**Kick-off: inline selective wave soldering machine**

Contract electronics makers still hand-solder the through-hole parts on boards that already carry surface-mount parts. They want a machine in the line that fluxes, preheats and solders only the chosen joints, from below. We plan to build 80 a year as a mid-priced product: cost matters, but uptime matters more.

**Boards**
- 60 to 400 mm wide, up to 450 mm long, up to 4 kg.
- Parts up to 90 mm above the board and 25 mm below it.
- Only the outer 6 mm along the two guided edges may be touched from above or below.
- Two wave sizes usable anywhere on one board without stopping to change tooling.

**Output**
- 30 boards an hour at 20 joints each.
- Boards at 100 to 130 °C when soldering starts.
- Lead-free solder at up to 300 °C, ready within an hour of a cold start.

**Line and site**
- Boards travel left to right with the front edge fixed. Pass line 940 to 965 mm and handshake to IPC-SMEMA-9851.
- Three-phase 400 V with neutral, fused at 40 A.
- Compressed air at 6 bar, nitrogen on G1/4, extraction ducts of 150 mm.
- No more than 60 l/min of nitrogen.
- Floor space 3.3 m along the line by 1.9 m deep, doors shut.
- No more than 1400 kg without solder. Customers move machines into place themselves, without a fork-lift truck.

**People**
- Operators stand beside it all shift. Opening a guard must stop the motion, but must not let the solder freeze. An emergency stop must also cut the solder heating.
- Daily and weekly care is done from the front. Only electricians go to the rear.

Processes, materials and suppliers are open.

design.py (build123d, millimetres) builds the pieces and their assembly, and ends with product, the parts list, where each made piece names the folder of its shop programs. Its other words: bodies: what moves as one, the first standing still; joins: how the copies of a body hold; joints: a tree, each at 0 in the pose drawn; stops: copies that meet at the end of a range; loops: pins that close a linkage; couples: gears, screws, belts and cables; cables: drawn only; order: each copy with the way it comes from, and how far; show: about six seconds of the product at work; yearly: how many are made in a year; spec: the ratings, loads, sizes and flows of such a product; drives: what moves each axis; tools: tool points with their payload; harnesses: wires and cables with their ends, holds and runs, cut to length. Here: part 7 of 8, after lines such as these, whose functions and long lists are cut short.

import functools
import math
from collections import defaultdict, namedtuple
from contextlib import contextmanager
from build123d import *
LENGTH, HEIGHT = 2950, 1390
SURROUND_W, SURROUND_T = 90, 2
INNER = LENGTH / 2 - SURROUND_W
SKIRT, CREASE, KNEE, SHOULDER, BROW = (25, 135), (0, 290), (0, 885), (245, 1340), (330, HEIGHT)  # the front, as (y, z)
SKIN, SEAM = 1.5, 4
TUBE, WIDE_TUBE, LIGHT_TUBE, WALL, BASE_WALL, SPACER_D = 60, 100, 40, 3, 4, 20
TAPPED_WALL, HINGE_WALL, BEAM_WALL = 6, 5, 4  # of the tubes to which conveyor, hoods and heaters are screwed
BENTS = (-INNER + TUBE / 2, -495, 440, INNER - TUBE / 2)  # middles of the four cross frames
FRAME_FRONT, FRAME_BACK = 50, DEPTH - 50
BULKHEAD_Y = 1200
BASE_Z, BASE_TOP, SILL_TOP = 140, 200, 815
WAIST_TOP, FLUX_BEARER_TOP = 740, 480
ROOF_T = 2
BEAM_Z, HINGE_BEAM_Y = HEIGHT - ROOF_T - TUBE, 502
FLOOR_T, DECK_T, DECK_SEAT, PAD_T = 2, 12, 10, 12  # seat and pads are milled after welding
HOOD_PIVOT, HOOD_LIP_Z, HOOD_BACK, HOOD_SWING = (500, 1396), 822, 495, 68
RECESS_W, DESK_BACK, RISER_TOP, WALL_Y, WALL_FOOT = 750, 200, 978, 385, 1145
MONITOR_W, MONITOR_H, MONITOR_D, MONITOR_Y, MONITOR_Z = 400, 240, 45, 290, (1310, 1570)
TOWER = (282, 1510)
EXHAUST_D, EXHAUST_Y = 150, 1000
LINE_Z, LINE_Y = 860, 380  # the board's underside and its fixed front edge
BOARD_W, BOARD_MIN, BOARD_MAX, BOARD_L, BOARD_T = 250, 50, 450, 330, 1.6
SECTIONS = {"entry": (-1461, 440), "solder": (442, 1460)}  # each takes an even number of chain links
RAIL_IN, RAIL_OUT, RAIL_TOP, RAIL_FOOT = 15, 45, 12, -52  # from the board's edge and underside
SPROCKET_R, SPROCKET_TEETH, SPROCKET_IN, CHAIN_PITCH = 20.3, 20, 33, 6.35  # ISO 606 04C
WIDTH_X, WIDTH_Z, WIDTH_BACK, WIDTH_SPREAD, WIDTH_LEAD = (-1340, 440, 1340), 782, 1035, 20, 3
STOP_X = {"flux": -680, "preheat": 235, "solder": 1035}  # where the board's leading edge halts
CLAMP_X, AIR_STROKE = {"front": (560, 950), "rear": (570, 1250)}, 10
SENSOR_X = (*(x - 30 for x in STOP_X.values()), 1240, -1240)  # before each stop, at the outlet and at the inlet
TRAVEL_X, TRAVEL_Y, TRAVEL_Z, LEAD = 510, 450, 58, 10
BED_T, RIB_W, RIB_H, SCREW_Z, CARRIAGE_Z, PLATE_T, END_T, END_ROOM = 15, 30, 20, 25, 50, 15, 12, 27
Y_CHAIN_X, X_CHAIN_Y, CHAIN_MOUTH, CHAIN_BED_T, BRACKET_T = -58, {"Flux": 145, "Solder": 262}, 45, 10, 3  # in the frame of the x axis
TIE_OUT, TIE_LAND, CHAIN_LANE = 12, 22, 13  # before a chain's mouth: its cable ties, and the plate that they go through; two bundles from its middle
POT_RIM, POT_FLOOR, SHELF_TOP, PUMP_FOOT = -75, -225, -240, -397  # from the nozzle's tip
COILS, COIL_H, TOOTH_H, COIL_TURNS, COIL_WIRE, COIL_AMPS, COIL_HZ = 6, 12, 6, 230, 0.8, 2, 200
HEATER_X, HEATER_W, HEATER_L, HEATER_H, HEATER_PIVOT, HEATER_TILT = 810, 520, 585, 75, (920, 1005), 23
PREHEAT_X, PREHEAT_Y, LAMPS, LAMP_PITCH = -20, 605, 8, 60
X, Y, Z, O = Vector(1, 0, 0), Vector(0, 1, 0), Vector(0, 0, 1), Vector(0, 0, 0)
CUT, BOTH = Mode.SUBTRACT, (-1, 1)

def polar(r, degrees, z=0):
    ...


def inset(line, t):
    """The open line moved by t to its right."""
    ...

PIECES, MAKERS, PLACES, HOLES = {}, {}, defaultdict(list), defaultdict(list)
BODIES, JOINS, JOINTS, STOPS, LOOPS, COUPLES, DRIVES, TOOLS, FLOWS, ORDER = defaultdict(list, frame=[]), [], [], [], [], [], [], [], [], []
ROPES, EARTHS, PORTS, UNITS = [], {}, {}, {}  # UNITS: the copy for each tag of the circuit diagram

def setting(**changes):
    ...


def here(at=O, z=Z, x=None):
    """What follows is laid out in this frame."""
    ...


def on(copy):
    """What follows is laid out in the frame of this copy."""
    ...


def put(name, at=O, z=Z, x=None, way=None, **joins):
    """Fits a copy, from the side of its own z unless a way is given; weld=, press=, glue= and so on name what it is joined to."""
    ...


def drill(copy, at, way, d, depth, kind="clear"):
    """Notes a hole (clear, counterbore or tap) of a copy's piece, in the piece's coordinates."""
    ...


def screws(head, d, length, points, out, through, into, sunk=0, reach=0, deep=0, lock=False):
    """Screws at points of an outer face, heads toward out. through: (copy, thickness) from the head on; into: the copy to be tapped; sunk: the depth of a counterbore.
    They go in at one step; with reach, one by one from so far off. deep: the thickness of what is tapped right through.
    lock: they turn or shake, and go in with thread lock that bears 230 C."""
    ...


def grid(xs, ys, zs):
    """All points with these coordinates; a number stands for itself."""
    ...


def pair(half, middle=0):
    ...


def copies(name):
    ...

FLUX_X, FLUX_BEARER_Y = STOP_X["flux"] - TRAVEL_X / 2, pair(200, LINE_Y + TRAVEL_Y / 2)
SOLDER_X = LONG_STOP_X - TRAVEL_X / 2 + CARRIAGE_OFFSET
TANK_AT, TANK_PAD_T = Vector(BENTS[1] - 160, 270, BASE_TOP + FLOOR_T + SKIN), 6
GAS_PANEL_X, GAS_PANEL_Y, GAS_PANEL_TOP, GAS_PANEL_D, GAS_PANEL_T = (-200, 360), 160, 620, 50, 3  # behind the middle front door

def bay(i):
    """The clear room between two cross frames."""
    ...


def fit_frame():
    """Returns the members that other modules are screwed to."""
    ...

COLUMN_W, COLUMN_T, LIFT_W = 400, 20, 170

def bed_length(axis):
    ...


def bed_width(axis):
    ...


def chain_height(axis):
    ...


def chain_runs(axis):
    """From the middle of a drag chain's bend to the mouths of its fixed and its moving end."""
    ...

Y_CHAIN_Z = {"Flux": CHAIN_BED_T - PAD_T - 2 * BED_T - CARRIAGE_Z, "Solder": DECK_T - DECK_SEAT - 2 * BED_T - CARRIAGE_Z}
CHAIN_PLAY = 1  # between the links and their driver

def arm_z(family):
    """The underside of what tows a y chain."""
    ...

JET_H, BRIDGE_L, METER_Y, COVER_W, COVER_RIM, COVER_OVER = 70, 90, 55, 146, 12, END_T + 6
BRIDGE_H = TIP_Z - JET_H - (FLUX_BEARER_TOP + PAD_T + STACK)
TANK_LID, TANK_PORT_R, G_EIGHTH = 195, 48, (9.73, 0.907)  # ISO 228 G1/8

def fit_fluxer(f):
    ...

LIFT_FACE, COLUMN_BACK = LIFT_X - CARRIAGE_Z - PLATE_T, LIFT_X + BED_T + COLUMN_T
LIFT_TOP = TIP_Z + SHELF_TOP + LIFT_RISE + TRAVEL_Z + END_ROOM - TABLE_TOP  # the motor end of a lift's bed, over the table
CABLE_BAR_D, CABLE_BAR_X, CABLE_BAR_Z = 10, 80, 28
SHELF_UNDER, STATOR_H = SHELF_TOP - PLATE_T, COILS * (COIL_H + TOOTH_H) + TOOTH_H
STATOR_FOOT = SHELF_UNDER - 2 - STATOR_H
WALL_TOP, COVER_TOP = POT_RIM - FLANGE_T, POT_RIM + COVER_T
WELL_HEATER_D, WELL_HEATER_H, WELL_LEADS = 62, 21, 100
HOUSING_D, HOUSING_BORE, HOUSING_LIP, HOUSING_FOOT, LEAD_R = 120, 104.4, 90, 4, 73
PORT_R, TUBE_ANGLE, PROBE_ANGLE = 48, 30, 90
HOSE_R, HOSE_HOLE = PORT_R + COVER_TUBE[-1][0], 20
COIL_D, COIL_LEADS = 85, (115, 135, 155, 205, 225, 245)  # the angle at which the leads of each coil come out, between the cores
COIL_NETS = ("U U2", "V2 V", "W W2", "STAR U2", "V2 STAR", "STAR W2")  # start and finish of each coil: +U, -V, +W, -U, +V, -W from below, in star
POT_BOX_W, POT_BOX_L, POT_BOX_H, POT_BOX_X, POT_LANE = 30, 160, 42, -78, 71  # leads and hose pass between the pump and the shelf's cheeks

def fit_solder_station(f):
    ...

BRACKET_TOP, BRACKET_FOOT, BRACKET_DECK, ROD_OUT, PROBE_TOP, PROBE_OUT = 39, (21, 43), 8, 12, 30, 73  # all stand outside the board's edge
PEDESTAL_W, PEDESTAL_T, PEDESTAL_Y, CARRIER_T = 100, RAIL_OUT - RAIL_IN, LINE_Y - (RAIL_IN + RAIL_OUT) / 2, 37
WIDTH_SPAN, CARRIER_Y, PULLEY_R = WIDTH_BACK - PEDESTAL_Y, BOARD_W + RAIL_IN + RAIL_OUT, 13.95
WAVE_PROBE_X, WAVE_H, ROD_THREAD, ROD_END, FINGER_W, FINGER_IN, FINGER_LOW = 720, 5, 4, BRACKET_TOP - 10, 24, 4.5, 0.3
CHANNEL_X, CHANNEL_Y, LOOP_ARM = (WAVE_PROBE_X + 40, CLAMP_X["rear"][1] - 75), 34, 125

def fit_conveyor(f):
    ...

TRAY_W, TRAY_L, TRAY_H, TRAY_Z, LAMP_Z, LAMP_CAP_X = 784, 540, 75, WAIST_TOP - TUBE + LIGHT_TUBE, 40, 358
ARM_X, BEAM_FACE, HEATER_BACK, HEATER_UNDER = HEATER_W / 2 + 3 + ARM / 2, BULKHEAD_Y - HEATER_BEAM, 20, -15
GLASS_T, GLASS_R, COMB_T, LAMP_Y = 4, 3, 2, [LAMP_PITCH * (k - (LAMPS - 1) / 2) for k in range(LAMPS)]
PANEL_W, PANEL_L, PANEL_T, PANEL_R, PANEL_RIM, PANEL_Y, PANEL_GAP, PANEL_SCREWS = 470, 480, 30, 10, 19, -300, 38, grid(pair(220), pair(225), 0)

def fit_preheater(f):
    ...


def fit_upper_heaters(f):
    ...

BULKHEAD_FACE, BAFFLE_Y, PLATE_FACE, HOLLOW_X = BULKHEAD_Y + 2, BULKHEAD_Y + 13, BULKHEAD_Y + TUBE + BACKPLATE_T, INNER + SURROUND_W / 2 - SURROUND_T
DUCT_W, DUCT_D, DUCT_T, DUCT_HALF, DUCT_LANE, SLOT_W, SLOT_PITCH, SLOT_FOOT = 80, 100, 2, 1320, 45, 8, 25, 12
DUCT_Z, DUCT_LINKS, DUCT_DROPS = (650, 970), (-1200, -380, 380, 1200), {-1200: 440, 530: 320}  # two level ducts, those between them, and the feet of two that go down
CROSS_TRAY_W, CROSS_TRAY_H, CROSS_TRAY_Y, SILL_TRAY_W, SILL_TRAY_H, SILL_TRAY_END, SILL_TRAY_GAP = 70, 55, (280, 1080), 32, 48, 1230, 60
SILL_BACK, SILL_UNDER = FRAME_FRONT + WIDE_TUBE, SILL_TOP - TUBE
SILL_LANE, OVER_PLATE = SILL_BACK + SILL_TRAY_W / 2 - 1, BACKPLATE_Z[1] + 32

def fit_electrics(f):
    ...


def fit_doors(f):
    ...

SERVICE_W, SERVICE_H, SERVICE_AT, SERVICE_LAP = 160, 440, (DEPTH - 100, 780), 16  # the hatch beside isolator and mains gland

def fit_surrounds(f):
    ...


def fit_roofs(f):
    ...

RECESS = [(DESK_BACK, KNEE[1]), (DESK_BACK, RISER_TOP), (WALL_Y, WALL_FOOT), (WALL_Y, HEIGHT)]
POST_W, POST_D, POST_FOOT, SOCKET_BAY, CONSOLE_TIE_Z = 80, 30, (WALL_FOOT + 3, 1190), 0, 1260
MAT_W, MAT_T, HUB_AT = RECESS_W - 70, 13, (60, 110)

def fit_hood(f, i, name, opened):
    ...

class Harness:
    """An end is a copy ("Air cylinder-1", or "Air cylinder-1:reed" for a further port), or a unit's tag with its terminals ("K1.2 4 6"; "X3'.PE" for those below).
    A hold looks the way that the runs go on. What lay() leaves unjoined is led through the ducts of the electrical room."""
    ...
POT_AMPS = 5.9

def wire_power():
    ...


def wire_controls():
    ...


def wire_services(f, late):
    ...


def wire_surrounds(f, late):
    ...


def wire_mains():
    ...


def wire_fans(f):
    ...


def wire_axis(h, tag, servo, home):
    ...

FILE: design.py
def lay_chains(h, family, start, seat, seat_t, lane, axis_ends=()):
    """From a hold on the frame through both drag chains, in this lane, with branches to the motor and the sensor of the x axis. Returns the last tie."""
    axis, tray = f"{family} x", f"{family} chain tray-1"
    length, back, (fixed, moving) = bed_length(axis), bed_width(axis) / 2, chain_runs(f"{family} y")
    x, y, arm_y, mouth = Y_CHAIN_X - lane, X_CHAIN_Y[family] + lane, back + CHAIN_MOUTH + TIE_OUT, length / 2 - CHAIN_MOUTH - TIE_OUT
    with on(tray):
        foot = h.lay(start, h.tie(seat, (x, arm_y - moving + fixed, Y_CHAIN_Z[family]), -Y, Z, seat_t))
        if family == "Flux":
            drill("Flux side tube-1", (x, arm_y - moving + fixed, Y_CHAIN_Z[family] - seat_t), -Z, 25, WALL)  # room for the tie
        arm = h.lay(foot, fixed + moving + 2 * TIE_OUT, h.tie(tray, (x, arm_y, arm_z(family)), Y, -Z, BRACKET_T), chain=True)
        first = h.lay(arm, (x + 55, max(y - 3, arm_y + 48), arm_z(family) - 32), h.tie(tray, (110, y, RIB_H), X, Z, BRACKET_T))
        second = h.lay(first, h.tie(tray, (mouth, y, RIB_H), X, Z, BRACKET_T))
        if axis_ends:
            h.lay(arm, (x, arm_y + 50, arm_z(family) - 55), (x - 15, arm_y - 20, 5), axis_ends[0])
            h.lay(first, *(h.tie(tray, (u, back + 26, RIB_H), X, Z, BRACKET_T) for u in (length / 2 - 90, length / 2 + 70, length - {"Flux": 170, "Solder": 40}[family])), (length + 17, back - 30, 50), axis_ends[1])
        driver = h.tie(f"{family} chain driver-1", (mouth + TRAVEL_X / 2, y, RIB_H + chain_height(axis) + CHAIN_PLAY), -X, -Z, BRACKET_T)
        return h.lay(second, sum(chain_runs(axis)) + 2 * TIE_OUT, driver, chain=True)


def wire_fluxer(f):
    with Harness("Flux table") as h:
        wire_axis(h, "T1", "Flux servo-1", "Home sensor-1")
        wire_axis(h, "T2", "Flux servo-2", "Home sensor-2")
        h.cable("sensor", "T11.S+ HOME S-", "Home sensor-7")
        h.cable("sensor", "A1.+24V FLOW 0V", meter := "Flux flow meter-1")
        h.cable("pair", "A1.SAFE JET", "Drop jet-1", 0.25)
        h.cable("PTFE 4", "Flux filter-1", f"{meter}:inlet")
        gate, top, rear = h.lay(h.bulkhead(DUCT_LINKS[0], 500), h.fork((DUCT_LINKS[0], BULKHEAD_Y - 60, 497), -Y)), FLUX_BEARER_TOP, FLUX_BEARER_Y[1] + TUBE / 2
        h.lay(gate, 10, "Flux servo-1")
        h.lay(gate, *(h.tie(f"Flux bearer-{k + 1}", (FLUX_X - 190, FLUX_BEARER_Y[k], top), -Y, Z, WALL) for k in (1, 0)), (FLUX_X - 140, 262, 535), "Home sensor-1")
        h.lay(gate, 20, h.tie(f["waist"][0], (bay(0)[0], 1000, WAIST_TOP - TUBE / 2), -Y, X, TAPPED_WALL), "Home sensor-7")
        side = h.lay(gate, h.tie("Flux side tube-1", (BENTS[0] + 5, 770, top), -Y, Z, WALL))
        h.lay("Flux filter-1", (TANK_AT.X - TANK_PORT_R, TANK_AT.Y + 45, top + 15), h.tie("Flux bearer-1", (TANK_AT.X - TANK_PORT_R, FLUX_BEARER_Y[0], top), Y, Z, WALL),
              h.tie("Flux bearer-2", (TANK_AT.X - TANK_PORT_R, FLUX_BEARER_Y[1], top), Y, Z, WALL), (FLUX_X + 190, rear + 22, top - 10),
              *(h.tie("Flux bearer-2", (x, rear, top - TUBE / 2), -X, Y, WALL) for x in (FLUX_X + 80, FLUX_X - 270)), (BENTS[0] + 45, rear + 15, top + 5), side)
        driver = lay_chains(h, "Flux", side, f["chain bed"], CHAIN_BED_T, 0, ("Flux servo-2", "Home sensor-2"))
        with on("Jet bridge-1"):
            for end, bow in ((meter, (-105, 100, BRIDGE_H + 5)), (f"{meter}:inlet", (-92, 100, BRIDGE_H - 3)), ("Drop jet-1", (-115, 72, BRIDGE_H - 3))):
                h.lay(driver, bow, end)
    with Harness("Jet feed") as h, on("Drop jet-1"):
        h.cable("PTFE 4", start := "Flux flow meter-1:outlet", end := "Drop jet-1:inlet")
        h.lay(start, (60, METER_Y / 2, 16), end)
    with Harness("Flux tank") as h:
        h.cable("sensor", "A1.+24V TANK 0V", "Flux tank-1:level")
        x, z = bay(0)[1], TANK_AT.Z
        h.lay(h.bulkhead(x - 75, 255), *(h.tie(f["drip tray"], (x - 40, y, z), -Y, Z) for y in (950, 725, 500)), (x + 15, TANK_AT.Y + 40, z + 36), "Flux tank-1:level")
    with Harness("Flux air") as h:
        h.cable("hose 6", start := "Air unit-1:flux", "Flux tank-1")
        h.lay(start, (-25, 80, 585), h.tie(f["front"][1], (BENTS[1], FRAME_FRONT + TUBE, 560), -X, Y), (TANK_AT.X + 25, TANK_AT.Y - 30, 510), "Flux tank-1")

def wire_pot(k, outer):
    """The heat-proof leads and hoses of a pot, in the frame of its nozzle's tip."""
    box, name, under = f"Pot terminal box-{k}", ("Rear", "Front")[k - 1], SHELF_UNDER - 12
    bench = f"Nitrogen shroud-{k}"  # the pot is wired before it goes in
    gas_tube, wire_tube = (f"Cover tube-{2 * k - (side < 0)}" for side in (-outer, outer))
    with on(f"Pump housing-{k}"):
        for side, probe, kind, port in ((-1, "Level probe", "probe", "level"), (1, "Bath thermocouple", "type K", "bath")):
            with Harness(f"{name} {probe.lower()}", bench) as h:
                h.cable(kind, f"{probe}-{k}", f"{box}:{port}", nets="+ -")
                hole = polar(HOSE_R, side * (TUBE_ANGLE + 3.3))
                binding = h.hold("tape", hole + Z * (COVER_TOP - 35), -Z, by="tape", on=f"Cover tube-{2 * k - (side < 0)}")  # glass cloth
                h.lay(f"{probe}-{k}", (62, side * 65, COVER_TOP + 13), hole + Z * (COVER_TOP + 13), binding, hole + Z * (under - 3), (40, side * POT_LANE, under), f"{box}:{port}", dressed=True)
        with Harness(f"{name} band heater", bench) as h:
            h.wires(f"POT{k} N PE", "1.5 mm2 PTFE", 5.2, heater := f"Pot band heater-{k}", f"{box}:heater", colour="white")
            h.cable("type K", heater, f"{box}:heater", nets="+ -")
            h.lay(heater, (LEAD_R, 0, under - 25), (LEAD_R, POT_LANE, under - 20), f"{box}:heater", dressed=True, cover="white sleeve")
        with Harness(f"{name} well heater", bench) as h:
            h.wires(f"WELL{k} N PE", "1.5 mm2 PTFE", 0.7, heater := f"Well heater-{k}", f"{box}:well", colour="white")
            h.cable("type K", heater, f"{box}:well", nets="+ -")
            h.lay(heater, polar(72, WELL_LEADS + 15, PUMP_FOOT + 14), (POT_BOX_X, POT_LANE, PUMP_FOOT + 45), f"{box}:well", dressed=True, cover="white sleeve")
        for j, (nets, angle) in enumerate(zip(COIL_NETS, COIL_LEADS)):
            with Harness(f"{name} pump coil {j + 1}", bench) as h:
                h.wires(nets, "0.5 mm2 PTFE", COIL_AMPS, coil := f"Pump coil-{COILS * (k - 1) + j + 1}", f"X{4 + k}", colour="white")
                z, low = STATOR_FOOT + TOOTH_H + 0.2 + j * (COIL_H + TOOTH_H) + COIL_H / 2, STATOR_FOOT - HOUSING_FOOT - 12
                h.lay(coil, polar(48, angle, z), polar(48, angle, STATOR_FOOT + 5), polar(40, angle, STATOR_FOOT + 1), polar(40, angle, low), (POT_BOX_X, 30 - 12 * j, low), f"X{4 + k} pump", dressed=True)
        with Harness(f"{name} nitrogen", bench) as h:
            h.cable("PTFE 6", f"{box}:gas", gas_tube)
            clips = [h.tie(f"Pump housing-{k}", polar(HOUSING_D / 2, angle, under - drop), polar(1, angle + 90), polar(1, angle)) for angle, drop in ((-90, 25), (-20, 48))[:k]]
            turn = [polar(HOUSING_D / 2 + 5, -55, under - 37), clips[1]] if outer < 0 else [(55, -60, under - 25)]
            h.lay(f"{box}:gas", clips[0], *turn, polar(HOSE_R, -outer * TUBE_ANGLE, SHELF_UNDER), gas_tube)
        with Harness(f"{name} wire liner") as h:
            h.cable("PTFE 4", feeder := f"Wire feeder-{3 - k}:outlet", wire_tube)
            h.lay(feeder, (128, outer * 148, -283), (80, outer * 130, -235), (85, outer * 85, -170), 45, wire_tube)


def wire_solder_station(f):
    deck, top, drop = f["deck"], BASE_TOP + DECK_T, max(DUCT_DROPS)
    chain_x = SOLDER_X - bed_length("Solder x") / 2 + Y_CHAIN_X
    with Harness("Solder axes") as h:
        for k, servo in enumerate(("Solder servo-1", "Solder servo-2", "Lift servo-1", "Lift servo-2"), 3):
            wire_axis(h, f"T{k}", servo, f"Home sensor-{k}")
        for k in (1, 2):
            h.cable("pair", f"A1.SAFE FEED{k}", f"Wire feeder-{k}", 0.2)
        h.cable("moving usb", "Computer-1:usb 2", "Process camera-1", 0.4)
        gate = h.lay(h.bulkhead(drop + 21, 255), h.fork((drop + 21, BULKHEAD_Y - 70, 251), -Y))
        h.lay(gate, 10, "Solder servo-1")
        h.lay(gate, *(h.tie(deck, (SOLDER_X - 260, y, top), -Y, Z, DECK_T) for y in (900, 600, 300)), (SOLDER_X - 200, 185, top + 15), "Home sensor-3")
        start = h.lay(gate, h.tie(deck, (chain_x + CHAIN_LANE, 950, top), -Y, Z, DECK_T))
        driver = lay_chains(h, "Solder", start, deck, DECK_T, -CHAIN_LANE, ("Solder servo-2", "Home sensor-4"))
        with on("Solder chain driver-1"):
            face, bar_top = COLUMN_BACK - COLUMN_T, CABLE_BAR_Z + CABLE_BAR_D / 2
            h.lay(driver, (25, 240, 148), (90, 228, 165), "Wire feeder-2")
            floor = h.lay(driver, (25, 210, 108), (65, 150, 62), h.lash("Cable bar-1", (CABLE_BAR_X, 70, bar_top), -Y, Z))
            h.lay(floor, (100, 42, 22), "Home sensor-5")
            h.lay(floor, "Home sensor-6")
            h.lay(floor, h.lash("Cable bar-1", (CABLE_BAR_X, -130, bar_top), -Y, Z), (48, -200, 50), (85, -235, 80), "Wire feeder-1")
            high = h.lay(floor, (122, 5, 42), *(h.tie("Lift column-1", (face, 0, z), Z, -X, COLUMN_T) for z in (120, 234)))
            for k, side in ((1, 1), (2, -1)):
                h.lay(high, (face - 15, side * 15, LIFT_TOP + 10), f"Lift servo-{k}")
            h.lay(high, (face, -25, LIFT_TOP + 40), (face - 8, -38, LIFT_TOP + 85), "Process camera-1")
        for hold in h.entry["holds"].values():  # ties that the pan and the pots hide are threaded as soon as their piece is on
            if hold.get("tie") in ("Solder chain tray-1", "Lift column-1", "Cable bar-1"):
                hold["after"] = hold["tie"]
    for k, outer in ((1, 1), (2, -1)):
        wire_pot(k, outer)
    with Harness("Pots") as h:
        start = h.lay(h.bulkhead(drop - 21, 255), h.tie(deck, (chain_x - CHAIN_LANE, 950, top), -Y, Z, DECK_T))
        driver = lay_chains(h, "Solder", start, deck, DECK_T, CHAIN_LANE)
        for k in (1, 2):
            h.cable("pot heater", f"X3'.POT{k} WELL{k} N PE", box := f"Pot terminal box-{k}", POT_AMPS)
            h.cable("motor", f"T{11 + k}.U V W PE", box, COIL_AMPS)
            h.cable("twin type K", "A2." + " ".join(f"K{j}+ K{j}-" for j in (2 * k - 1, 2 * k)), box)
            h.cable("moving type K", f"A3.K{k}+ K{k}-", box)
            h.cable("pair", f"A1.LEVEL{k} 0V", box)
            h.cable("hose 6", f"Y3.{k}", f"{box}:supply")
            with on(box):
                fork = h.lay(driver, (-40 * k, 75 + 70 * k, -45), 15, h.fork((-105, 62, -24), (1, -2, 0)), cover="ties")
            h.lay(fork, box)
            h.lay(fork, f"{box}:supply")
        x, y, floor = h.nodes["Y3 meters"][0].X, GAS_PANEL_Y + GAS_PANEL_D / 2, BASE_TOP + FLOOR_T
        h.lay("Y3 meters", (x + 45, GAS_PANEL_Y - 35, GAS_PANEL_TOP - 5), h.tie(f["gas panel"], (GAS_PANEL_X[1], y + 4, 480), -Z, X, GAS_PANEL_T),
              *(h.tie(f["floors"][1], (GAS_PANEL_X[1] + 10, at, floor), Y, Z, FLOOR_T) for at in (350, 650, 950)), (BENTS[2] - 5, 1030, top + 12), start)


# ---------------------------------------------------------------- Wiring of conveyor, heaters and controls

def wire_stepper(h, tag, motor):
    h.cable("stepper", f"{tag}.A+ A- B+ B-", motor, 3)
    h.cable("encoder", f"{tag}.5V GND EA+ EA- EB+ EB-", motor, 0.05)
    return motor


def wire_cylinder(h, k, valve):
    h.cable("hose 4", f"Y1.A{valve} B{valve}", barrel := f"Air cylinder-{k}")
    h.cable("moving probe", f"A1.+24V REED{k}", f"{barrel}:reed")
    return [barrel, f"{barrel}:reed"]


def wire_board_sensor(h, k):
    h.cable("hot sensor", f"A1.+24V SENSE{k} 0V" if k < 5 else "T7.S+ HOME S-", f"Board sensor-{k}")  # the entry chain's driver reads the inlet
    return f"Board sensor-{k}"


def to_the_sill(h, gate_x, lane):
    """From the bulkhead along the cross tray, and up between the two trays behind the sill."""
    x, z = DUCT_LINKS[1] + lane, DUCT_Z[0]
    jog = [(gate_x, BULKHEAD_Y - 25, z), (x, CROSS_TRAY_Y[1] + 15, z)] * (gate_x != x)
    return h.lay(h.bulkhead(gate_x, z), *jog, (x, SILL_LANE, z), h.fork((x, SILL_LANE, z + 70), Z), **{"in": "Cross cable tray-1"})


def wire_conveyor():
    with Harness("Front rail") as h:
        h.cable("analogue", "A2.P+ PYRO P-", "Pyrometer-1")
        cylinders = [wire_cylinder(h, k, valve) for k, valve in enumerate((1, 1, 2, 3, 4), 1)]
        sensors = [wire_board_sensor(h, k) for k in range(1, 6)]
        h.cable("probe", "A1.WAVE1 0V", "Wave probe-1")
        riser, y, z = to_the_sill(h, DUCT_LINKS[1], 12), SILL_LANE, SILL_UNDER + 28
        left, right, corner = {"in": "Left cable tray-1"}, {"in": "Right cable tray-1"}, (DUCT_LINKS[1] + 12, y, z)
        forks = [h.lay(riser, corner, h.fork((STOP_X["flux"] + 80, y, z), -X), **left), h.lay(riser, corner, h.fork((STOP_X["preheat"] - 80, y, z), X), **right)]
        for x in (CLAMP_X["front"][0] - 40, STOP_X["solder"] - 95, SENSOR_X[3] - 100):
            forks.append(h.lay(forks[-1], h.fork((x, y, z), X), **right))
        inlet = h.lay(forks[0], h.fork((SENSOR_X[4] + 100, y, z), -X), **left)
        for fork, end in ((forks[-1], sensors[3]), (inlet, sensors[4])):
            (at, along), (tip, out) = h.nodes[fork], h.nodes[end]
            h.lay(fork, at + along * 62 + Vector(0, 12, 42), tip + out * 25 - Y * 30, end)
        groups = ([sensors[0], *cylinders[2]], [sensors[1], "Pyrometer-1", *cylinders[3]], ["Wave probe-1", *cylinders[0]], [sensors[2], *cylinders[1], *cylinders[4]])
        for fork, group in zip(forks, groups):
            at, along = h.nodes[fork]
            head = h.lay(fork, at + along * 62 + Vector(0, 12, 42), h.fork((at.X + along.X * 70, LINE_Y - 130, LINE_Z + 30), (0, 2, 1)), cover="spiral")
            for end in group:
                tip, out = h.nodes[end]
                h.lay(head, *[tip + out * 32 + (h.nodes[head][0] - tip).normalized() * 35] * (out.Z > 0.5), 6, end)
        for side, fork, tag, motor in ((-1, inlet, "T7", "Stepper-2"), (1, forks[-1], "T8", "Stepper-3")):
            h.lay(fork, h.tie("Sill-1", (side * (INNER - 65), SILL_BACK, z + 17), X * side, Y), wire_stepper(h, tag, motor))
        h.lay(forks[-1], (SILL_TRAY_END + 30, y, z), wire_stepper(h, "T11", "Stepper-1"))
    for k, side in enumerate(BOTH, 1):
        with Harness(("Rear entry rail", "Rear solder rail")[k - 1]) as h:  # a loop hangs in the surround
            y = PEDESTAL_Y + CARRIER_Y + LOOP_ARM
            arm = h.tie(f"Loop arm-{k}", (side * (WIDTH_X[2] + PEDESTAL_W / 2 + BRACKET_T), y, WIDTH_Z - 6), Z, X * side, BRACKET_T)
            h.lay(h.bulkhead(side * HOLLOW_X, DUCT_Z[0]), (side * HOLLOW_X, 1070, 560), (side * HOLLOW_X, 900, 430), (side * (HOLLOW_X - 15), y, 580), arm, cover="spiral")
            h.lay(arm, 4, wire_stepper(h, f"T{8 + k}", f"Stepper-{3 + k}"))
            if side < 0:
                continue
            far, near = wire_cylinder(h, 6, 5), wire_cylinder(h, 7, 5)
            h.cable("moving probe", "A1.WAVE2 0V", "Wave probe-2")
            with here((0, LINE_Y + BOARD_W, LINE_Z)):
                lane = Vector(0, CHANNEL_Y, RAIL_TOP + 9)
                head = h.lay(arm, (INNER - 15, 145, 15), h.fork((CLAMP_X["rear"][1] + 75, 110, 48), (-2, -1, 0)), cover="spiral")
                last = h.lay(head, (CHANNEL_X[1] + 45, 62, 40), (CHANNEL_X[1] + 5, CHANNEL_Y, 36), lane + X * (CHANNEL_X[1] - 50), h.fork(lane + X * (CHANNEL_X[0] + 40), -X), **{"in": "Rail cable channel-1"})
                for end in near:
                    h.lay(head, 4, end)
                over = h.lay(last, h.tie(f"Sensor bracket-{len(PLACES['Sensor bracket'])}", (WAVE_PROBE_X, 53, PROBE_TOP), -X, Z, BRACKET_DECK, half=6))  # a stainless tie
                for end in far:
                    h.lay(over, 4, end)
                h.lay(last, (WAVE_PROBE_X + 22, 60, PROBE_TOP + 32), "Wave probe-2")


def wire_stops(f, late):
    with Harness("Stops and interlocks", late=late) as h:
        y, z = SILL_LANE, SILL_UNDER + 7
        riser, corner = to_the_sill(h, DUCT_LINKS[1] - 50, -20), (DUCT_LINKS[1] - 20, y, z)
        for k in (1, 2, 3):
            h.cable("control", f"A4.S{k}1 S{k}2 S{k}3 S{k}4", f"Hood interlock switch-{k}")
            h.cable("control", "A4." + " ".join(f"S{7 + k}{pin}" for pin in range(1, 5)), f"Door switch-{k}")
        h.lay(riser, (DUCT_LINKS[1] - 35, y, SILL_TOP - 5), "Hood interlock switch-2")
        for side, doors in ((-1, {1: (-560, -700)}), (1, {2: (-280, -150, -20, 110), 3: (250, 390, 490, 570)})):
            last = riser
            for k, clips in doors.items():  # under the sill, behind the posts
                last = h.lay(last, *(h.tie(f["sill"], (x, FRAME_FRONT + TUBE + 10, SILL_UNDER), X * side, -Z) for x in clips))
                h.lay(last, 3, f"Door switch-{k}")
        for k, (side, name) in enumerate(zip(BOTH, ("Left", "Right")), 1):
            tray, switch = {"in": f"{name} cable tray-1"}, f"Hood interlock switch-{2 + side}"
            x = h.nodes[switch][0].X
            fork = h.lay(riser, corner, h.fork((x - side * 115, y, z), X * side), **tray)
            h.lay(fork, (x - side * 12, y - 3, SILL_TOP), switch)
            tie = h.lay(fork, h.tie(f["sill"], (side * (INNER - 15), SILL_BACK, SILL_UNDER + 20), X * side, Y, WALL), **tray)
            clip = h.lay(tie, (side * (INNER + 35), y, SILL_TOP + 20), h.tie(f"Surround liner-{k}", (side * (INNER + SURROUND_T), y + 45, 950), Z, X * side))
            h.cable("control", "A4." + " ".join(f"S{10 + k}{pin}" for pin in range(1, 5)), curtain := f"Light curtain receiver-{k}", 0.13)
            h.lay(tie, (side * (INNER + 65), y + 70, SILL_UNDER - 21), curtain)
            for j, button in ((3 + k, f"Emergency stop body-{k}"), (5 + k, f"Start button body-{k}")):
                h.cable("control", f"A4.S{j}1 S{j}2 S{j}3 S{j}4", button)
                h.lay(clip, 5, button)


def wire_heaters():
    with Harness("Lamps") as h:  # each lies between two phases
        gate = h.bulkhead(PREHEAT_X, DUCT_Z[0])
        h.wires("PE", "1.5 mm2 PTFE", 0, "X4'", stud := EARTHS["Preheat tray-1"])
        h.lay(gate, (PREHEAT_X, h.nodes[stud][0].Y, DUCT_Z[0]), stud, dressed=True)
        h.cable("type K", "A3.K3+ K3-", probe := "Lamp thermocouple-1")
        h.lay(gate, 10, probe, cover="white sleeve")
        for side, port in zip(BOTH, ("left", "right")):
            with on("Preheat tray-1"):
                x = side * (TRAY_W / 2 - 12)
                out = h.grommet("Preheat tray-1", (x, (TRAY_L - SKIN) / 2, LAMP_Z), -Y, SKIN)
                h.lay(gate, (0, BULKHEAD_Y - PREHEAT_Y - 50, DUCT_Z[0] - TRAY_Z), (x, TRAY_L / 2 + 50, LAMP_Z), out, dressed=True, cover="white sleeve")
                for k, y in enumerate(LAMP_Y):
                    h.wires(f"LAMP{(k + (side > 0)) % 3 + 1}", "1.5 mm2 PTFE", 3.25, "X4'", lamp := f"Infrared lamp-{k + 1}:{port}", colour="white")
                    h.lay(out, (x, y, LAMP_Z), lamp, **{"in": "Preheat tray-1"})  # between the lead comb and the wall
                    h.entry["ends"][lamp]["after"] = f"Infrared lamp-{LAMPS}"  # before the glass goes on
    with Harness("Hot air unit") as h:
        h.cable("heater", "X3'.AIR1 AIR2 AIR3 PE", "Hot air heater-1", 5.8)
        h.cable("blower", "X3'.L N PE", "Hot air blower-1", 0.6)
        h.cable("cut-out", "X3'.HOT1 HOT2", sensors := "Hot air heater-1:sensors", 0.3)
        h.cable("type K", "A2.K5+ K5-", sensors)
        last = h.lay(h.bulkhead(DUCT_LINKS[2], OVER_PLATE), *(h.tie("Long roof cross-3", (bay(1)[1], y, BEAM_Z + 22), -Y, -X, WALL) for y in (1020, 870)))
        for end in ("Hot air heater-1", sensors, "Hot air blower-1"):
            h.lay(last, 25, end)
    with Harness("Top heater") as h:
        h.cable("cut-out", "X3'.HOT2 HOT3", panel := "Top heater panel-1", 0.3)
        h.cable("heater", "X3'.TOP1 TOP2 TOP3 PE", panel, 4.4)
        h.cable("type K", "A2.K6+ K6-", panel)
        gate = h.bulkhead(HEATER_X + 90, 1070)
        with on(panel):
            h.lay(h.lay(gate, 20, h.grommet("Top heater shell-1", (0, HEATER_BACK - PANEL_Y - SKIN / 2, -PANEL_GAP - PANEL_T / 2), -Y, SKIN), cover="braid"), panel)


def wire_roofs(f):
    with Harness("Light tower") as h:
        h.cable("control", "A1.+24V RED AMBER GREEN", "Tower stem-1", 0.15)
        drill(f["roofs"][1], (*TOWER, HEIGHT), -Z, 16, ROOF_T)
        h.gate = h.lay("Tower stem-1", (TOWER[0] + 30, TOWER[1] - 45, BEAM_Z + 10), (bay(1)[1] - 22, PLATE_FACE + 80, BEAM_Z + 42),
                       h.tie("Short roof cross-3", (bay(1)[1], PLATE_FACE + DUCT_LANE, BEAM_Z + 12), -Z, -X, WALL))
    with Harness("Exhaust switch") as h, on("Exhaust switch-1"):
        h.cable("pair", "A1.+24V EXHAUST", "Exhaust switch-1")
        y = PLATE_FACE + DUCT_LANE - EXHAUST_Y + 100
        h.gate = h.lay("Exhaust switch-1", 8, h.tie(f["roofs"][0], (85, 100, 0), Y, Z), (85, y - 25, 25), h.grommet(f["roofs"][0], (85, y, -ROOF_T / 2), -Z, ROOF_T))
    with Harness("Exhaust pressure") as h, on("Exhaust switch-1"):
        h.cable("hose 4", "Exhaust switch-1:hose", "Pressure tap-1")
        h.lay("Exhaust switch-1:hose", (-93, 22, 18), "Pressure tap-1")


def wire_console(f):
    with Harness("Console") as h:
        desk, back = "Console desk-1", WALL_Y + SKIN
        last = h.lay(h.bulkhead(DUCT_LINKS[1], OVER_PLATE), *(h.tie("Long roof cross-2", (bay(1)[0], y, BEAM_Z + 22), -Y, X, WALL) for y in (1090, 950, 810, 680)),
                     h.tie(f["beams"][0], (-435, HINGE_BEAM_Y + 40, BEAM_Z), polar(1, -60), -Z, HINGE_WALL), (-385, HINGE_BEAM_Y - 5, BEAM_Z - 8), h.tie(f["beams"][0], (-310, HINGE_BEAM_Y, BEAM_Z + 20), X, -Y, HINGE_WALL))
        with on(desk):
            wall = h.lay(last, 50, h.tie(desk, (-55, back, CONSOLE_TIE_Z), X, Y, SKIN), cover="ties")  # crosses the hinge along its axis
            through = h.lay(wall, (85, back + 55, CONSOLE_TIE_Z - 20), h.grommet(desk, (120, back - SKIN / 2, MONITOR_Z[0] - 100), -Y, SKIN, hole=35))
            for k, z in enumerate(MONITOR_Z, 1):
                h.cable("cord", "X2'.L N PE", f"Monitor-{k}", 0.1)
                h.cable("video", f"Computer-1:video {k}", f"Monitor-{k}:video")
                for end, x in ((f"Monitor-{k}", 115), (f"Monitor-{k}:video", 85)):
                    h.lay(through, *[(x, WALL_Y - 35, MONITOR_Z[0] - 50), (x, WALL_Y - 35, MONITOR_Z[0] + 100)] * (k - 1), 4, end)
            h.wires("PE", "2.5 mm2", 0, "X2'", EARTHS[desk])
            h.lay(wall, EARTHS[desk])
            h.cable("usb", "Computer-1:usb 1", hub := "Console hub-1", 0.4)
            x, under, (low, high) = (MAT_W + RECESS_W) / 4, KNEE[1] - SKIN, (Vector(0, *p) for p in inset(RECESS, SKIN)[1:3])
            down = (low - high).normalized()
            h.lay(wall, (150, back + 40, CONSOLE_TIE_Z - 10), h.tie(desk, (x, back, WALL_FOOT + 45), -Z, Y), (x, back + 5, WALL_FOOT - 2), 2,
                  *(h.tie(desk, at + X * x, down, X.cross(down)) for at in (high + down * 50, low - down * 50)),
                  (x, DESK_BACK + 15, KNEE[1] + 5), h.tie(desk, (x, DESK_BACK - 60, under), -Y, -Z), h.tie(desk, (200, 45, under), -X, -Z), hub, cover="white sleeve")
    with Harness("Keyboard lead") as h, on(desk):
        h.cable("usb", f"{hub}:usb 1", "Keyboard-1", 0.1)
        h.lay(f"{hub}:usb 1", (0, DESK_BACK + 40, KNEE[1] + 10), 4, h.grommet(desk, (-12, DESK_BACK + SKIN / 2, RISER_TOP - 40), -Y, SKIN, hole=20), (15, 175, 930), "Keyboard-1")
    with Harness("Desk leads") as h, on(desk):
        hole = h.grommet(desk, (130, DESK_BACK + SKIN / 2, RISER_TOP - 40), -Y, SKIN, hole=20)
        fork = h.lay(hole, h.fork((135, DESK_BACK - 42, RISER_TOP - 58), (0, -1, -1)))
        for k, (unit, bow) in enumerate((("Mouse", (90, 110, 895)), ("Code reader", (200, 125, 900)), ("Jog dial", (200, 140, 900))), 2):
            h.cable("usb", f"{hub}:usb {k}", f"{unit}-1", 0.1)
            h.lay(f"{hub}:usb {k}", (110, DESK_BACK + 40, KNEE[1] + 10), 4, hole)
            h.lay(fork, bow, f"{unit}-1")


# ---------------------------------------------------------------- The machine, in the order in which it is built

FRAME = fit_frame()
fit_fluxer(FRAME)
fit_solder_station(FRAME)
fit_preheater(FRAME)
fit_conveyor(FRAME)
fit_upper_heaters(FRAME)
fit_electrics(FRAME)
wire_power()
wire_controls()
wire_fluxer(FRAME)
wire_solder_station(FRAME)
wire_conveyor()
wire_heaters()
fit_doors(FRAME)
wire_fans(FRAME)
fit_roofs(FRAME)
wire_roofs(FRAME)
fit_hood(FRAME, 0, "flux hood", 0)
fit_hood(FRAME, 1, "console", 0)
fit_hood(FRAME, 2, "solder hood", HOOD_SWING)
wire_console(FRAME)
with setting(steps=(LAST_STEPS := [])):  # the surrounds go on when their leads are laid and the ducts are shut
    fit_surrounds(FRAME)
for wire in (wire_services, wire_surrounds, wire_stops):
    wire(FRAME, LAST_STEPS[-1]["put"][-1])
put("Trunking cover", Y * PLATE_FACE, way=[Y * 100, X * 3000], snap="Wiring duct-1")
ORDER += LAST_STEPS
wire_mains()
with here((-LENGTH / 2, *SERVICE_AT), -X):
    screws("Button", 4, 8, grid(0, pair((SERVICE_H + SERVICE_LAP) / 2), SURROUND_T), Z, [(put("Isolator hatch"), SURROUND_T)], "Left surround-1", deep=SURROUND_T)

if __name__ == "__main__":
    assembly = Compound(children=[
        *copies("Base rail"),  # Base rail
        *copies("Base cross"),  # Base cross
        *copies("Foot plate"),  # Foot plate
        *copies("Solder deck"),  # Solder deck
        *copies("Flux floor"),  # Flux floor
        *copies("Preheat floor"),  # Preheat floor
        *copies("Front post"),  # Front post
        *copies("Middle post"),  # Middle post
        *copies("Rear post"),  # Rear post
        *copies("Flux side tube"),  # Flux side tube
        *copies("Flux bearer"),  # Flux bearer
        *copies("Flux pad"),  # Flux pad
        *copies("Waist tube"),  # Waist tube
        *copies("Gas panel"),  # Gas panel
        *copies("Chain bed"),  # Chain bed
        *copies("Sensor lug"),  # Sensor lug
        *copies("Preheat bearer"),  # Preheat bearer
        *copies("Sill"),  # Sill
        *copies("Cross cable tray"),  # Cross cable tray
        *copies("Left cable tray"),  # Left cable tray
        *copies("Right cable tray"),  # Right cable tray
        *copies("Surround baffle"),  # Surround baffle
        *copies("Earth stud"),  # Earth stud
        *copies("Rafter"),  # Rafter
        *copies("Hinge beam"),  # Hinge beam
        *copies("Roof beam"),  # Roof beam
        *copies("Long roof cross"),  # Long roof cross
        *copies("Short roof cross"),  # Short roof cross
        *copies("Strut lug"),  # Strut lug
        *copies("Lock keeper"),  # Lock keeper
        *copies("Door hinge bracket"),  # Door hinge bracket
        *copies("Surround spacer"),  # Surround spacer
        *copies("Castor"),  # Castor
        *copies("Levelling foot"),  # Levelling foot
        *copies("Flux drip tray"),  # Flux drip tray
        *copies("Tank pad"),  # Tank pad
        *copies("Flux tank"),  # Flux tank
        *copies("Button screw M5x8"),  # Button screw M5x8
        *copies("Flux filter"),  # Flux filter
        *copies("Flux y bed"),  # Flux y bed
        *copies("Cap screw M6x16"),  # Cap screw M6x16
        *copies("Flux y rail"),  # Flux y rail
        *copies("Cap screw M5x20"),  # Cap screw M5x20
        *copies("Guide block"),  # Guide block
        *copies("Flux y screw"),  # Flux y screw
        *copies("Ball nut"),  # Ball nut
        *copies("Nut bracket"),  # Nut bracket
        *copies("Cap screw M5x20, thread lock"),  # Cap screw M5x20, thread lock
        *copies("Fixed support"),  # Fixed support
        *copies("Fixed support bearing"),  # Fixed support bearing
        *copies("Free support"),  # Free support
        *copies("Bearing circlip"),  # Bearing circlip
        *copies("Servo coupling"),  # Servo coupling
        *copies("Cap screw M8x35"),  # Cap screw M8x35
        *copies("Axis motor plate"),  # Axis motor plate
        *copies("Axis buffer"),  # Axis buffer
        *copies("Cap screw M6x20"),  # Cap screw M6x20
        *copies("Axis end plate"),  # Axis end plate
        *copies("Home sensor"),  # Home sensor
        *copies("Flux servo"),  # Flux servo
        *copies("Flux servo shaft"),  # Flux servo shaft
        *copies("Cap screw M5x16"),  # Cap screw M5x16
        *copies("Flux x bed"),  # Flux x bed
        *copies("Cap screw M5x12"),  # Cap screw M5x12
        *copies("Flux chain tray"),  # Flux chain tray
        *copies("Flux chain bracket"),  # Flux chain bracket
        *copies("Button screw M4x10, thread lock"),  # Button screw M4x10, thread lock
        *copies("Button screw M5x10, thread lock"),  # Button screw M5x10, thread lock
        *copies("Flux x rail"),  # Flux x rail
        *copies("Flux x screw"),  # Flux x screw
        *copies("Flux carriage"),  # Flux carriage
        *copies("Flux axis cover"),  # Flux axis cover
        *copies("Button screw M4x8, thread lock"),  # Button screw M4x8, thread lock
        *copies("Jet bridge"),  # Jet bridge
        *copies("Flux chain driver"),  # Flux chain driver
        *copies("Drop jet"),  # Drop jet
        *copies("Flux flow meter"),  # Flux flow meter
        *copies("Flux x drag chain"),  # Flux x drag chain
        *copies("Button screw M4x10"),  # Button screw M4x10
        *copies("Flux y drag chain"),  # Flux y drag chain
        *copies("Button screw M4x12"),  # Button screw M4x12
        *copies("Solder y bed"),  # Solder y bed
        *copies("Solder y rail"),  # Solder y rail
        *copies("Solder y screw"),  # Solder y screw
        *copies("Solder servo"),  # Solder servo
        *copies("Solder servo shaft"),  # Solder servo shaft
        *copies("Solder x bed"),  # Solder x bed
        *copies("Solder chain tray"),  # Solder chain tray
        *copies("Solder chain bracket"),  # Solder chain bracket
        *copies("Solder x rail"),  # Solder x rail
        *copies("Solder x screw"),  # Solder x screw
        *copies("Solder carriage"),  # Solder carriage
        *copies("Solder axis cover"),  # Solder axis cover
        *copies("Column gusset"),  # Column gusset
        *copies("Cap screw M6x25"),  # Cap screw M6x25
        *copies("Lift column"),  # Lift column
        *copies("Cable bar"),  # Cable bar
        *copies("Lift bed"),  # Lift bed
        *copies("Lift rail"),  # Lift rail
        *copies("Lift screw"),  # Lift screw
        *copies("Lift servo"),  # Lift servo
        *copies("Lift servo shaft"),  # Lift servo shaft
        *copies("Lift carriage"),  # Lift carriage
        *copies("Pot shelf"),  # Pot shelf
        *copies("Pump housing"),  # Pump housing
        *copies("Pump core"),  # Pump core
        *copies("Pump coil"),  # Pump coil
        *copies("Pump liner"),  # Pump liner
        *copies("Cap screw M4x20"),  # Cap screw M4x20
        *copies("Pot pillar"),  # Pot pillar
        *copies("Pot terminal box"),  # Pot terminal box
        *copies("Cap screw M4x50"),  # Cap screw M4x50
        *copies("Pot base insulation"),  # Pot base insulation
        *copies("Pot wall insulation"),  # Pot wall insulation
        *copies("Pot jacket"),  # Pot jacket
        *copies("Pot floor"),  # Pot floor
        *copies("Pump well"),  # Pump well
        *copies("Well floor"),  # Well floor
        *copies("Pot wall"),  # Pot wall
        *copies("Pot flange"),  # Pot flange
        *copies("Pot band heater"),  # Pot band heater
        *copies("Well heater"),  # Well heater
        *copies("Riser"),  # Riser
        *copies("Riser spider"),  # Riser spider
        *copies("Riser core"),  # Riser core
        *copies("Pot cover"),  # Pot cover
        *copies("Cover tube"),  # Cover tube
        *copies("Nitrogen warmer"),  # Nitrogen warmer
        *copies("Level probe"),  # Level probe
        *copies("Bath thermocouple"),  # Bath thermocouple
        *copies("Solder nozzle"),  # Solder nozzle
        *copies("Narrow solder nozzle"),  # Narrow solder nozzle
        *copies("Nitrogen shroud"),  # Nitrogen shroud
        *copies("Skimming lid"),  # Skimming lid
        *copies("Shelf cheek"),  # Shelf cheek
        *copies("Cap screw M6x30"),  # Cap screw M6x30
        *copies("Solder chain driver"),  # Solder chain driver
        *copies("Camera bracket"),  # Camera bracket
        *copies("Process camera"),  # Process camera
        *copies("Lift heat shield"),  # Lift heat shield
        *copies("Wire feeder"),  # Wire feeder
        *copies("Solder x drag chain"),  # Solder x drag chain
        *copies("Solder y drag chain"),  # Solder y drag chain
        *copies("Preheat tray"),  # Preheat tray
        *copies("Lamp comb"),  # Lamp comb
        *copies("Lead comb"),  # Lead comb
        *copies("Probe nut"),  # Probe nut
        *copies("Infrared lamp"),  # Infrared lamp
        *copies("Lamp thermocouple"),  # Lamp thermocouple
        *copies("Lamp glass"),  # Lamp glass
        *copies("Rail carrier"),  # Rail carrier
        *copies("Width ball bush"),  # Width ball bush
        *copies("Width screw"),  # Width screw
        *copies("Width nut"),  # Width nut
        *copies("Cap screw M4x12"),  # Cap screw M4x12
        *copies("Width shaft"),  # Width shaft
        *copies("Front pedestal"),  # Front pedestal
        *copies("Width screw bush"),  # Width screw bush
        *copies("Rear pedestal"),  # Rear pedestal
        *copies("Set screw M6x20"),  # Set screw M6x20
        *copies("Width pulley"),  # Width pulley
        *copies("Set screw M4x5, thread lock"),  # Set screw M4x5, thread lock
        *copies("Belt shoe"),  # Belt shoe
        *copies("Cap screw M6x60, thread lock"),  # Cap screw M6x60, thread lock
        *copies("Width stop collar"),  # Width stop collar
        *copies("Set screw M6x8"),  # Set screw M6x8
        *copies("Width coupling"),  # Width coupling
        *copies("Width motor bracket"),  # Width motor bracket
        *copies("Stepper"),  # Stepper
        *copies("Stepper shaft"),  # Stepper shaft
        *copies("Cap screw M4x10"),  # Cap screw M4x10
        *copies("Short width belt"),  # Short width belt
        *copies("Long width belt"),  # Long width belt
        *copies("Front entry rail"),  # Front entry rail
        *copies("Drive sprocket"),  # Drive sprocket
        *copies("Set screw M4x10, thread lock"),  # Set screw M4x10, thread lock
        *copies("Idler sprocket"),  # Idler sprocket
        *copies("Idler stud"),  # Idler stud
        *copies("Button screw M5x25, thread lock"),  # Button screw M5x25, thread lock
        *copies("Handover pin"),  # Handover pin
        *copies("Entry chain"),  # Entry chain
        *copies("Cap screw M6x70"),  # Cap screw M6x70
        *copies("Rail shoulder screw"),  # Rail shoulder screw
        *copies("Front solder rail"),  # Front solder rail
        *copies("Solder chain"),  # Solder chain
        *copies("Front clamp bar"),  # Front clamp bar
        *copies("Cylinder bracket"),  # Cylinder bracket
        *copies("Air cylinder"),  # Air cylinder
        *copies("Air cylinder rod"),  # Air cylinder rod
        *copies("Cap screw M3x50"),  # Cap screw M3x50
        *copies("Button screw M4x12, thread lock"),  # Button screw M4x12, thread lock
        *copies("Cap screw M5x30"),  # Cap screw M5x30
        *copies("Sensor bracket"),  # Sensor bracket
        *copies("Wave probe"),  # Wave probe
        *copies("Board stop finger"),  # Board stop finger
        *copies("Sensor holder"),  # Sensor holder
        *copies("Button screw M5x12, thread lock"),  # Button screw M5x12, thread lock
        *copies("Board sensor"),  # Board sensor
        *copies("Pyrometer"),  # Pyrometer
        *copies("Rear entry rail"),  # Rear entry rail
        *copies("Rear solder rail"),  # Rear solder rail
        *copies("Rear clamp bar"),  # Rear clamp bar
        *copies("Rail cable channel"),  # Rail cable channel
        *copies("Button screw M4x8"),  # Button screw M4x8
        *copies("Loop arm"),  # Loop arm
        *copies("Button screw M5x10"),  # Button screw M5x10
        *copies("Work board"),  # Work board
        *copies("Hot air beam"),  # Hot air beam
        *copies("Hot air arm"),  # Hot air arm
        *copies("Hot air box"),  # Hot air box
        *copies("Hot air blower"),  # Hot air blower
        *copies("Blower shaft"),  # Blower shaft
        *copies("Button screw M5x8, thread lock"),  # Button screw M5x8, thread lock
        *copies("Fan wheel"),  # Fan wheel
        *copies("Cap screw M6x16, thread lock"),  # Cap screw M6x16, thread lock
        *copies("Hot air heater"),  # Hot air heater
        *copies("Air jet plate"),  # Air jet plate
        *copies("Fan inlet"),  # Fan inlet
        *copies("Cap screw M6x12"),  # Cap screw M6x12
        *copies("Top heater beam"),  # Top heater beam
        *copies("Top heater arm"),  # Top heater arm
        *copies("Heater pivot lug"),  # Heater pivot lug
        *copies("Heater stay"),  # Heater stay
        *copies("Heater strut lug"),  # Heater strut lug
        *copies("Heater rest"),  # Heater rest
        *copies("Top heater shell"),  # Top heater shell
        *copies("Heater pivot boss"),  # Heater pivot boss
        *copies("Heater strut boss"),  # Heater strut boss
        *copies("Heater handle"),  # Heater handle
        *copies("Top heater insulation"),  # Top heater insulation
        *copies("Top heater panel"),  # Top heater panel
        *copies("Cap screw M8x50"),  # Cap screw M8x50
        *copies("Heater pivot pin"),  # Heater pivot pin
        *copies("Heater spring stud"),  # Heater spring stud
        *copies("Heater gas spring tube"),  # Heater gas spring tube
        *copies("Heater gas spring rod"),  # Heater gas spring rod
        *copies("Heater catch body"),  # Heater catch body
        *copies("Heater catch pin"),  # Heater catch pin
        *copies("Flux bulkhead"),  # Flux bulkhead
        *copies("Flux mounting plate"),  # Flux mounting plate
        *copies("Preheat bulkhead"),  # Preheat bulkhead
        *copies("Preheat mounting plate"),  # Preheat mounting plate
        *copies("Solder bulkhead"),  # Solder bulkhead
        *copies("Solder mounting plate"),  # Solder mounting plate
        *copies("Wiring duct"),  # Wiring duct
        *copies("Long mounting rail"),  # Long mounting rail
        *copies("Earth terminals"),  # Earth terminals
        *copies("Main contactor"),  # Main contactor
        *copies("Heater contactor"),  # Heater contactor
        *copies("Lamp breaker"),  # Lamp breaker
        *copies("Single breaker"),  # Single breaker
        *copies("Triple breaker"),  # Triple breaker
        *copies("Pot contactor"),  # Pot contactor
        *copies("Drive contactor"),  # Drive contactor
        *copies("Control breaker"),  # Control breaker
        *copies("Power supply"),  # Power supply
        *copies("Mounting rail"),  # Mounting rail
        *copies("Triple solid state relay"),  # Triple solid state relay
        *copies("Lamp terminals"),  # Lamp terminals
        *copies("Twin solid state relay"),  # Twin solid state relay
        *copies("Heater terminals"),  # Heater terminals
        *copies("Safety relay"),  # Safety relay
        *copies("Temperature controller"),  # Temperature controller
        *copies("Temperature limiter"),  # Temperature limiter
        *copies("Outlet terminals"),  # Outlet terminals
        *copies("Board carrier"),  # Board carrier
        *copies("Interface board"),  # Interface board
        *copies("Stepper driver"),  # Stepper driver
        *copies("Pump inverter"),  # Pump inverter
        *copies("Drive terminals"),  # Drive terminals
        *copies("Servo drive"),  # Servo drive
        *copies("Computer"),  # Computer
        *copies("Valve terminal"),  # Valve terminal
        *copies("Air unit"),  # Air unit
        *copies("Nitrogen panel"),  # Nitrogen panel
        *copies("Grommet 19x25x15"),  # Grommet 19x25x15
        *copies("Grommet 5x8x15"),  # Grommet 5x8x15
        *copies("Grommet 24x30x15"),  # Grommet 24x30x15
        *copies("Grommet 12x25x20"),  # Grommet 12x25x20
        *copies("Grommet 15x25x20"),  # Grommet 15x25x20
        *copies("Grommet 12x16x15"),  # Grommet 12x16x15
        *copies("Grommet 8x12x15"),  # Grommet 8x12x15
        *copies("Grommet 15x20x15"),  # Grommet 15x20x15
        *copies("Grommet 19x25x30"),  # Grommet 19x25x30
        *copies("Door bumper"),  # Door bumper
        *copies("Door switch"),  # Door switch
        *copies("Flux front door"),  # Flux front door
        *copies("Front door rib"),  # Front door rib
        *copies("Door lug"),  # Door lug
        *copies("Door magnet"),  # Door magnet
        *copies("Latch housing"),  # Latch housing
        *copies("Latch spindle"),  # Latch spindle
        *copies("Latch cam"),  # Latch cam
        *copies("Lock barrel"),  # Lock barrel
        *copies("Lock spindle"),  # Lock spindle
        *copies("Lock nut"),  # Lock nut
        *copies("Preheat front door"),  # Preheat front door
        *copies("Solder front door"),  # Solder front door
        *copies("Flux rear door"),  # Flux rear door
        *copies("Rear door rib"),  # Rear door rib
        *copies("Filter fan"),  # Filter fan
        *copies("Outlet filter"),  # Outlet filter
        *copies("Cabinet lock housing"),  # Cabinet lock housing
        *copies("Cabinet lock spindle"),  # Cabinet lock spindle
        *copies("Preheat rear door"),  # Preheat rear door
        *copies("Solder rear door"),  # Solder rear door
        *copies("Flux roof"),  # Flux roof
        *copies("Tapped exhaust stub"),  # Tapped exhaust stub
        *copies("Exhaust switch"),  # Exhaust switch
        *copies("Pressure tap"),  # Pressure tap
        *copies("Tap nut"),  # Tap nut
        *copies("Preheat roof"),  # Preheat roof
        *copies("Exhaust stub"),  # Exhaust stub
        *copies("Solder roof"),  # Solder roof
        *copies("Tower stem"),  # Tower stem
        *copies("Green tower lamp"),  # Green tower lamp
        *copies("Amber tower lamp"),  # Amber tower lamp
        *copies("Red tower lamp"),  # Red tower lamp
        *copies("Grommet 5x8x20"),  # Grommet 5x8x20
        *copies("Hood catch"),  # Hood catch
        *copies("Hood interlock switch"),  # Hood interlock switch
        *copies("Flux hood"),  # Flux hood
        *copies("Hinge strip"),  # Hinge strip
        *copies("Hood cheek"),  # Hood cheek
        *copies("Strut boss"),  # Strut boss
        *copies("Hood handle"),  # Hood handle
        *copies("Hood interlock actuator"),  # Hood interlock actuator
        *copies("Flux window tape"),  # Flux window tape
        *copies("Flux window"),  # Flux window
        *copies("Fixed hinge leaf"),  # Fixed hinge leaf
        *copies("Moving hinge leaf"),  # Moving hinge leaf
        *copies("Hood spring stud"),  # Hood spring stud
        *copies("Hood gas spring tube"),  # Hood gas spring tube
        *copies("Hood gas spring rod"),  # Hood gas spring rod
        *copies("Console desk"),  # Console desk
        *copies("Console wing"),  # Console wing
        *copies("Recess side"),  # Recess side
        *copies("Console heat mat"),  # Console heat mat
        *copies("Console hub"),  # Console hub
        *copies("Monitor foot"),  # Monitor foot
        *copies("Monitor post"),  # Monitor post
        *copies("Monitor plate"),  # Monitor plate
        *copies("Monitor"),  # Monitor
        *copies("Button screw M6x12"),  # Button screw M6x12
        *copies("Keyboard"),  # Keyboard
        *copies("Mouse"),  # Mouse
        *copies("Code reader"),  # Code reader
        *copies("Jog dial"),  # Jog dial
        *copies("Console spring stud"),  # Console spring stud
        *copies("Console gas spring tube"),  # Console gas spring tube
        *copies("Console gas spring rod"),  # Console gas spring rod
        *copies("Solder hood"),  # Solder hood
        *copies("Solder window tape"),  # Solder window tape
        *copies("Solder window"),  # Solder window
        *copies("Grommet 12x35x15"),  # Grommet 12x35x15
        *copies("Grommet 5x20x15"),  # Grommet 5x20x15
        *copies("Grommet 8x20x15"),  # Grommet 8x20x15
        *copies("Left surround"),  # Left surround
        *copies("Surround liner"),  # Surround liner
        *copies("Emergency stop collar"),  # Emergency stop collar
        *copies("Emergency stop body"),  # Emergency stop body
        *copies("Emergency stop head"),  # Emergency stop head
        *copies("Button nut"),  # Button nut
        *copies("Start button body"),  # Start button body
        *copies("Start button cap"),  # Start button cap
        *copies("Handshake socket"),  # Handshake socket
        *copies("Cap screw M3x6"),  # Cap screw M3x6
        *copies("Mains gland"),  # Mains gland
        *copies("Gland nut"),  # Gland nut
        *copies("Isolator"),  # Isolator
        *copies("Isolator plate"),  # Isolator plate
        *copies("Isolator knob"),  # Isolator knob
        *copies("Light curtain receiver"),  # Light curtain receiver
        *copies("Cap screw M4x14"),  # Cap screw M4x14
        *copies("Light curtain emitter"),  # Light curtain emitter
        *copies("Right surround"),  # Right surround
        *copies("Gas inlet"),  # Gas inlet
        *copies("Inlet nut"),  # Inlet nut
        *copies("Trunking cover"),  # Trunking cover
        *copies("Isolator hatch"),  # Isolator hatch
    ])


def feed(mm):
    """The board so far on from the flux stop, and the chains that carry it."""
    return {"board feed": mm, **{f"{side} {section} chain": round(math.degrees(mm / SPROCKET_R)) for side in ("front", "rear") for section in SECTIONS}}


def both(suffix, value):
    return {f"front {suffix}": value, f"rear {suffix}": value}


def unlatched(name):
    return next(entry["after"] for entry in JOINTS if entry["name"] == name)
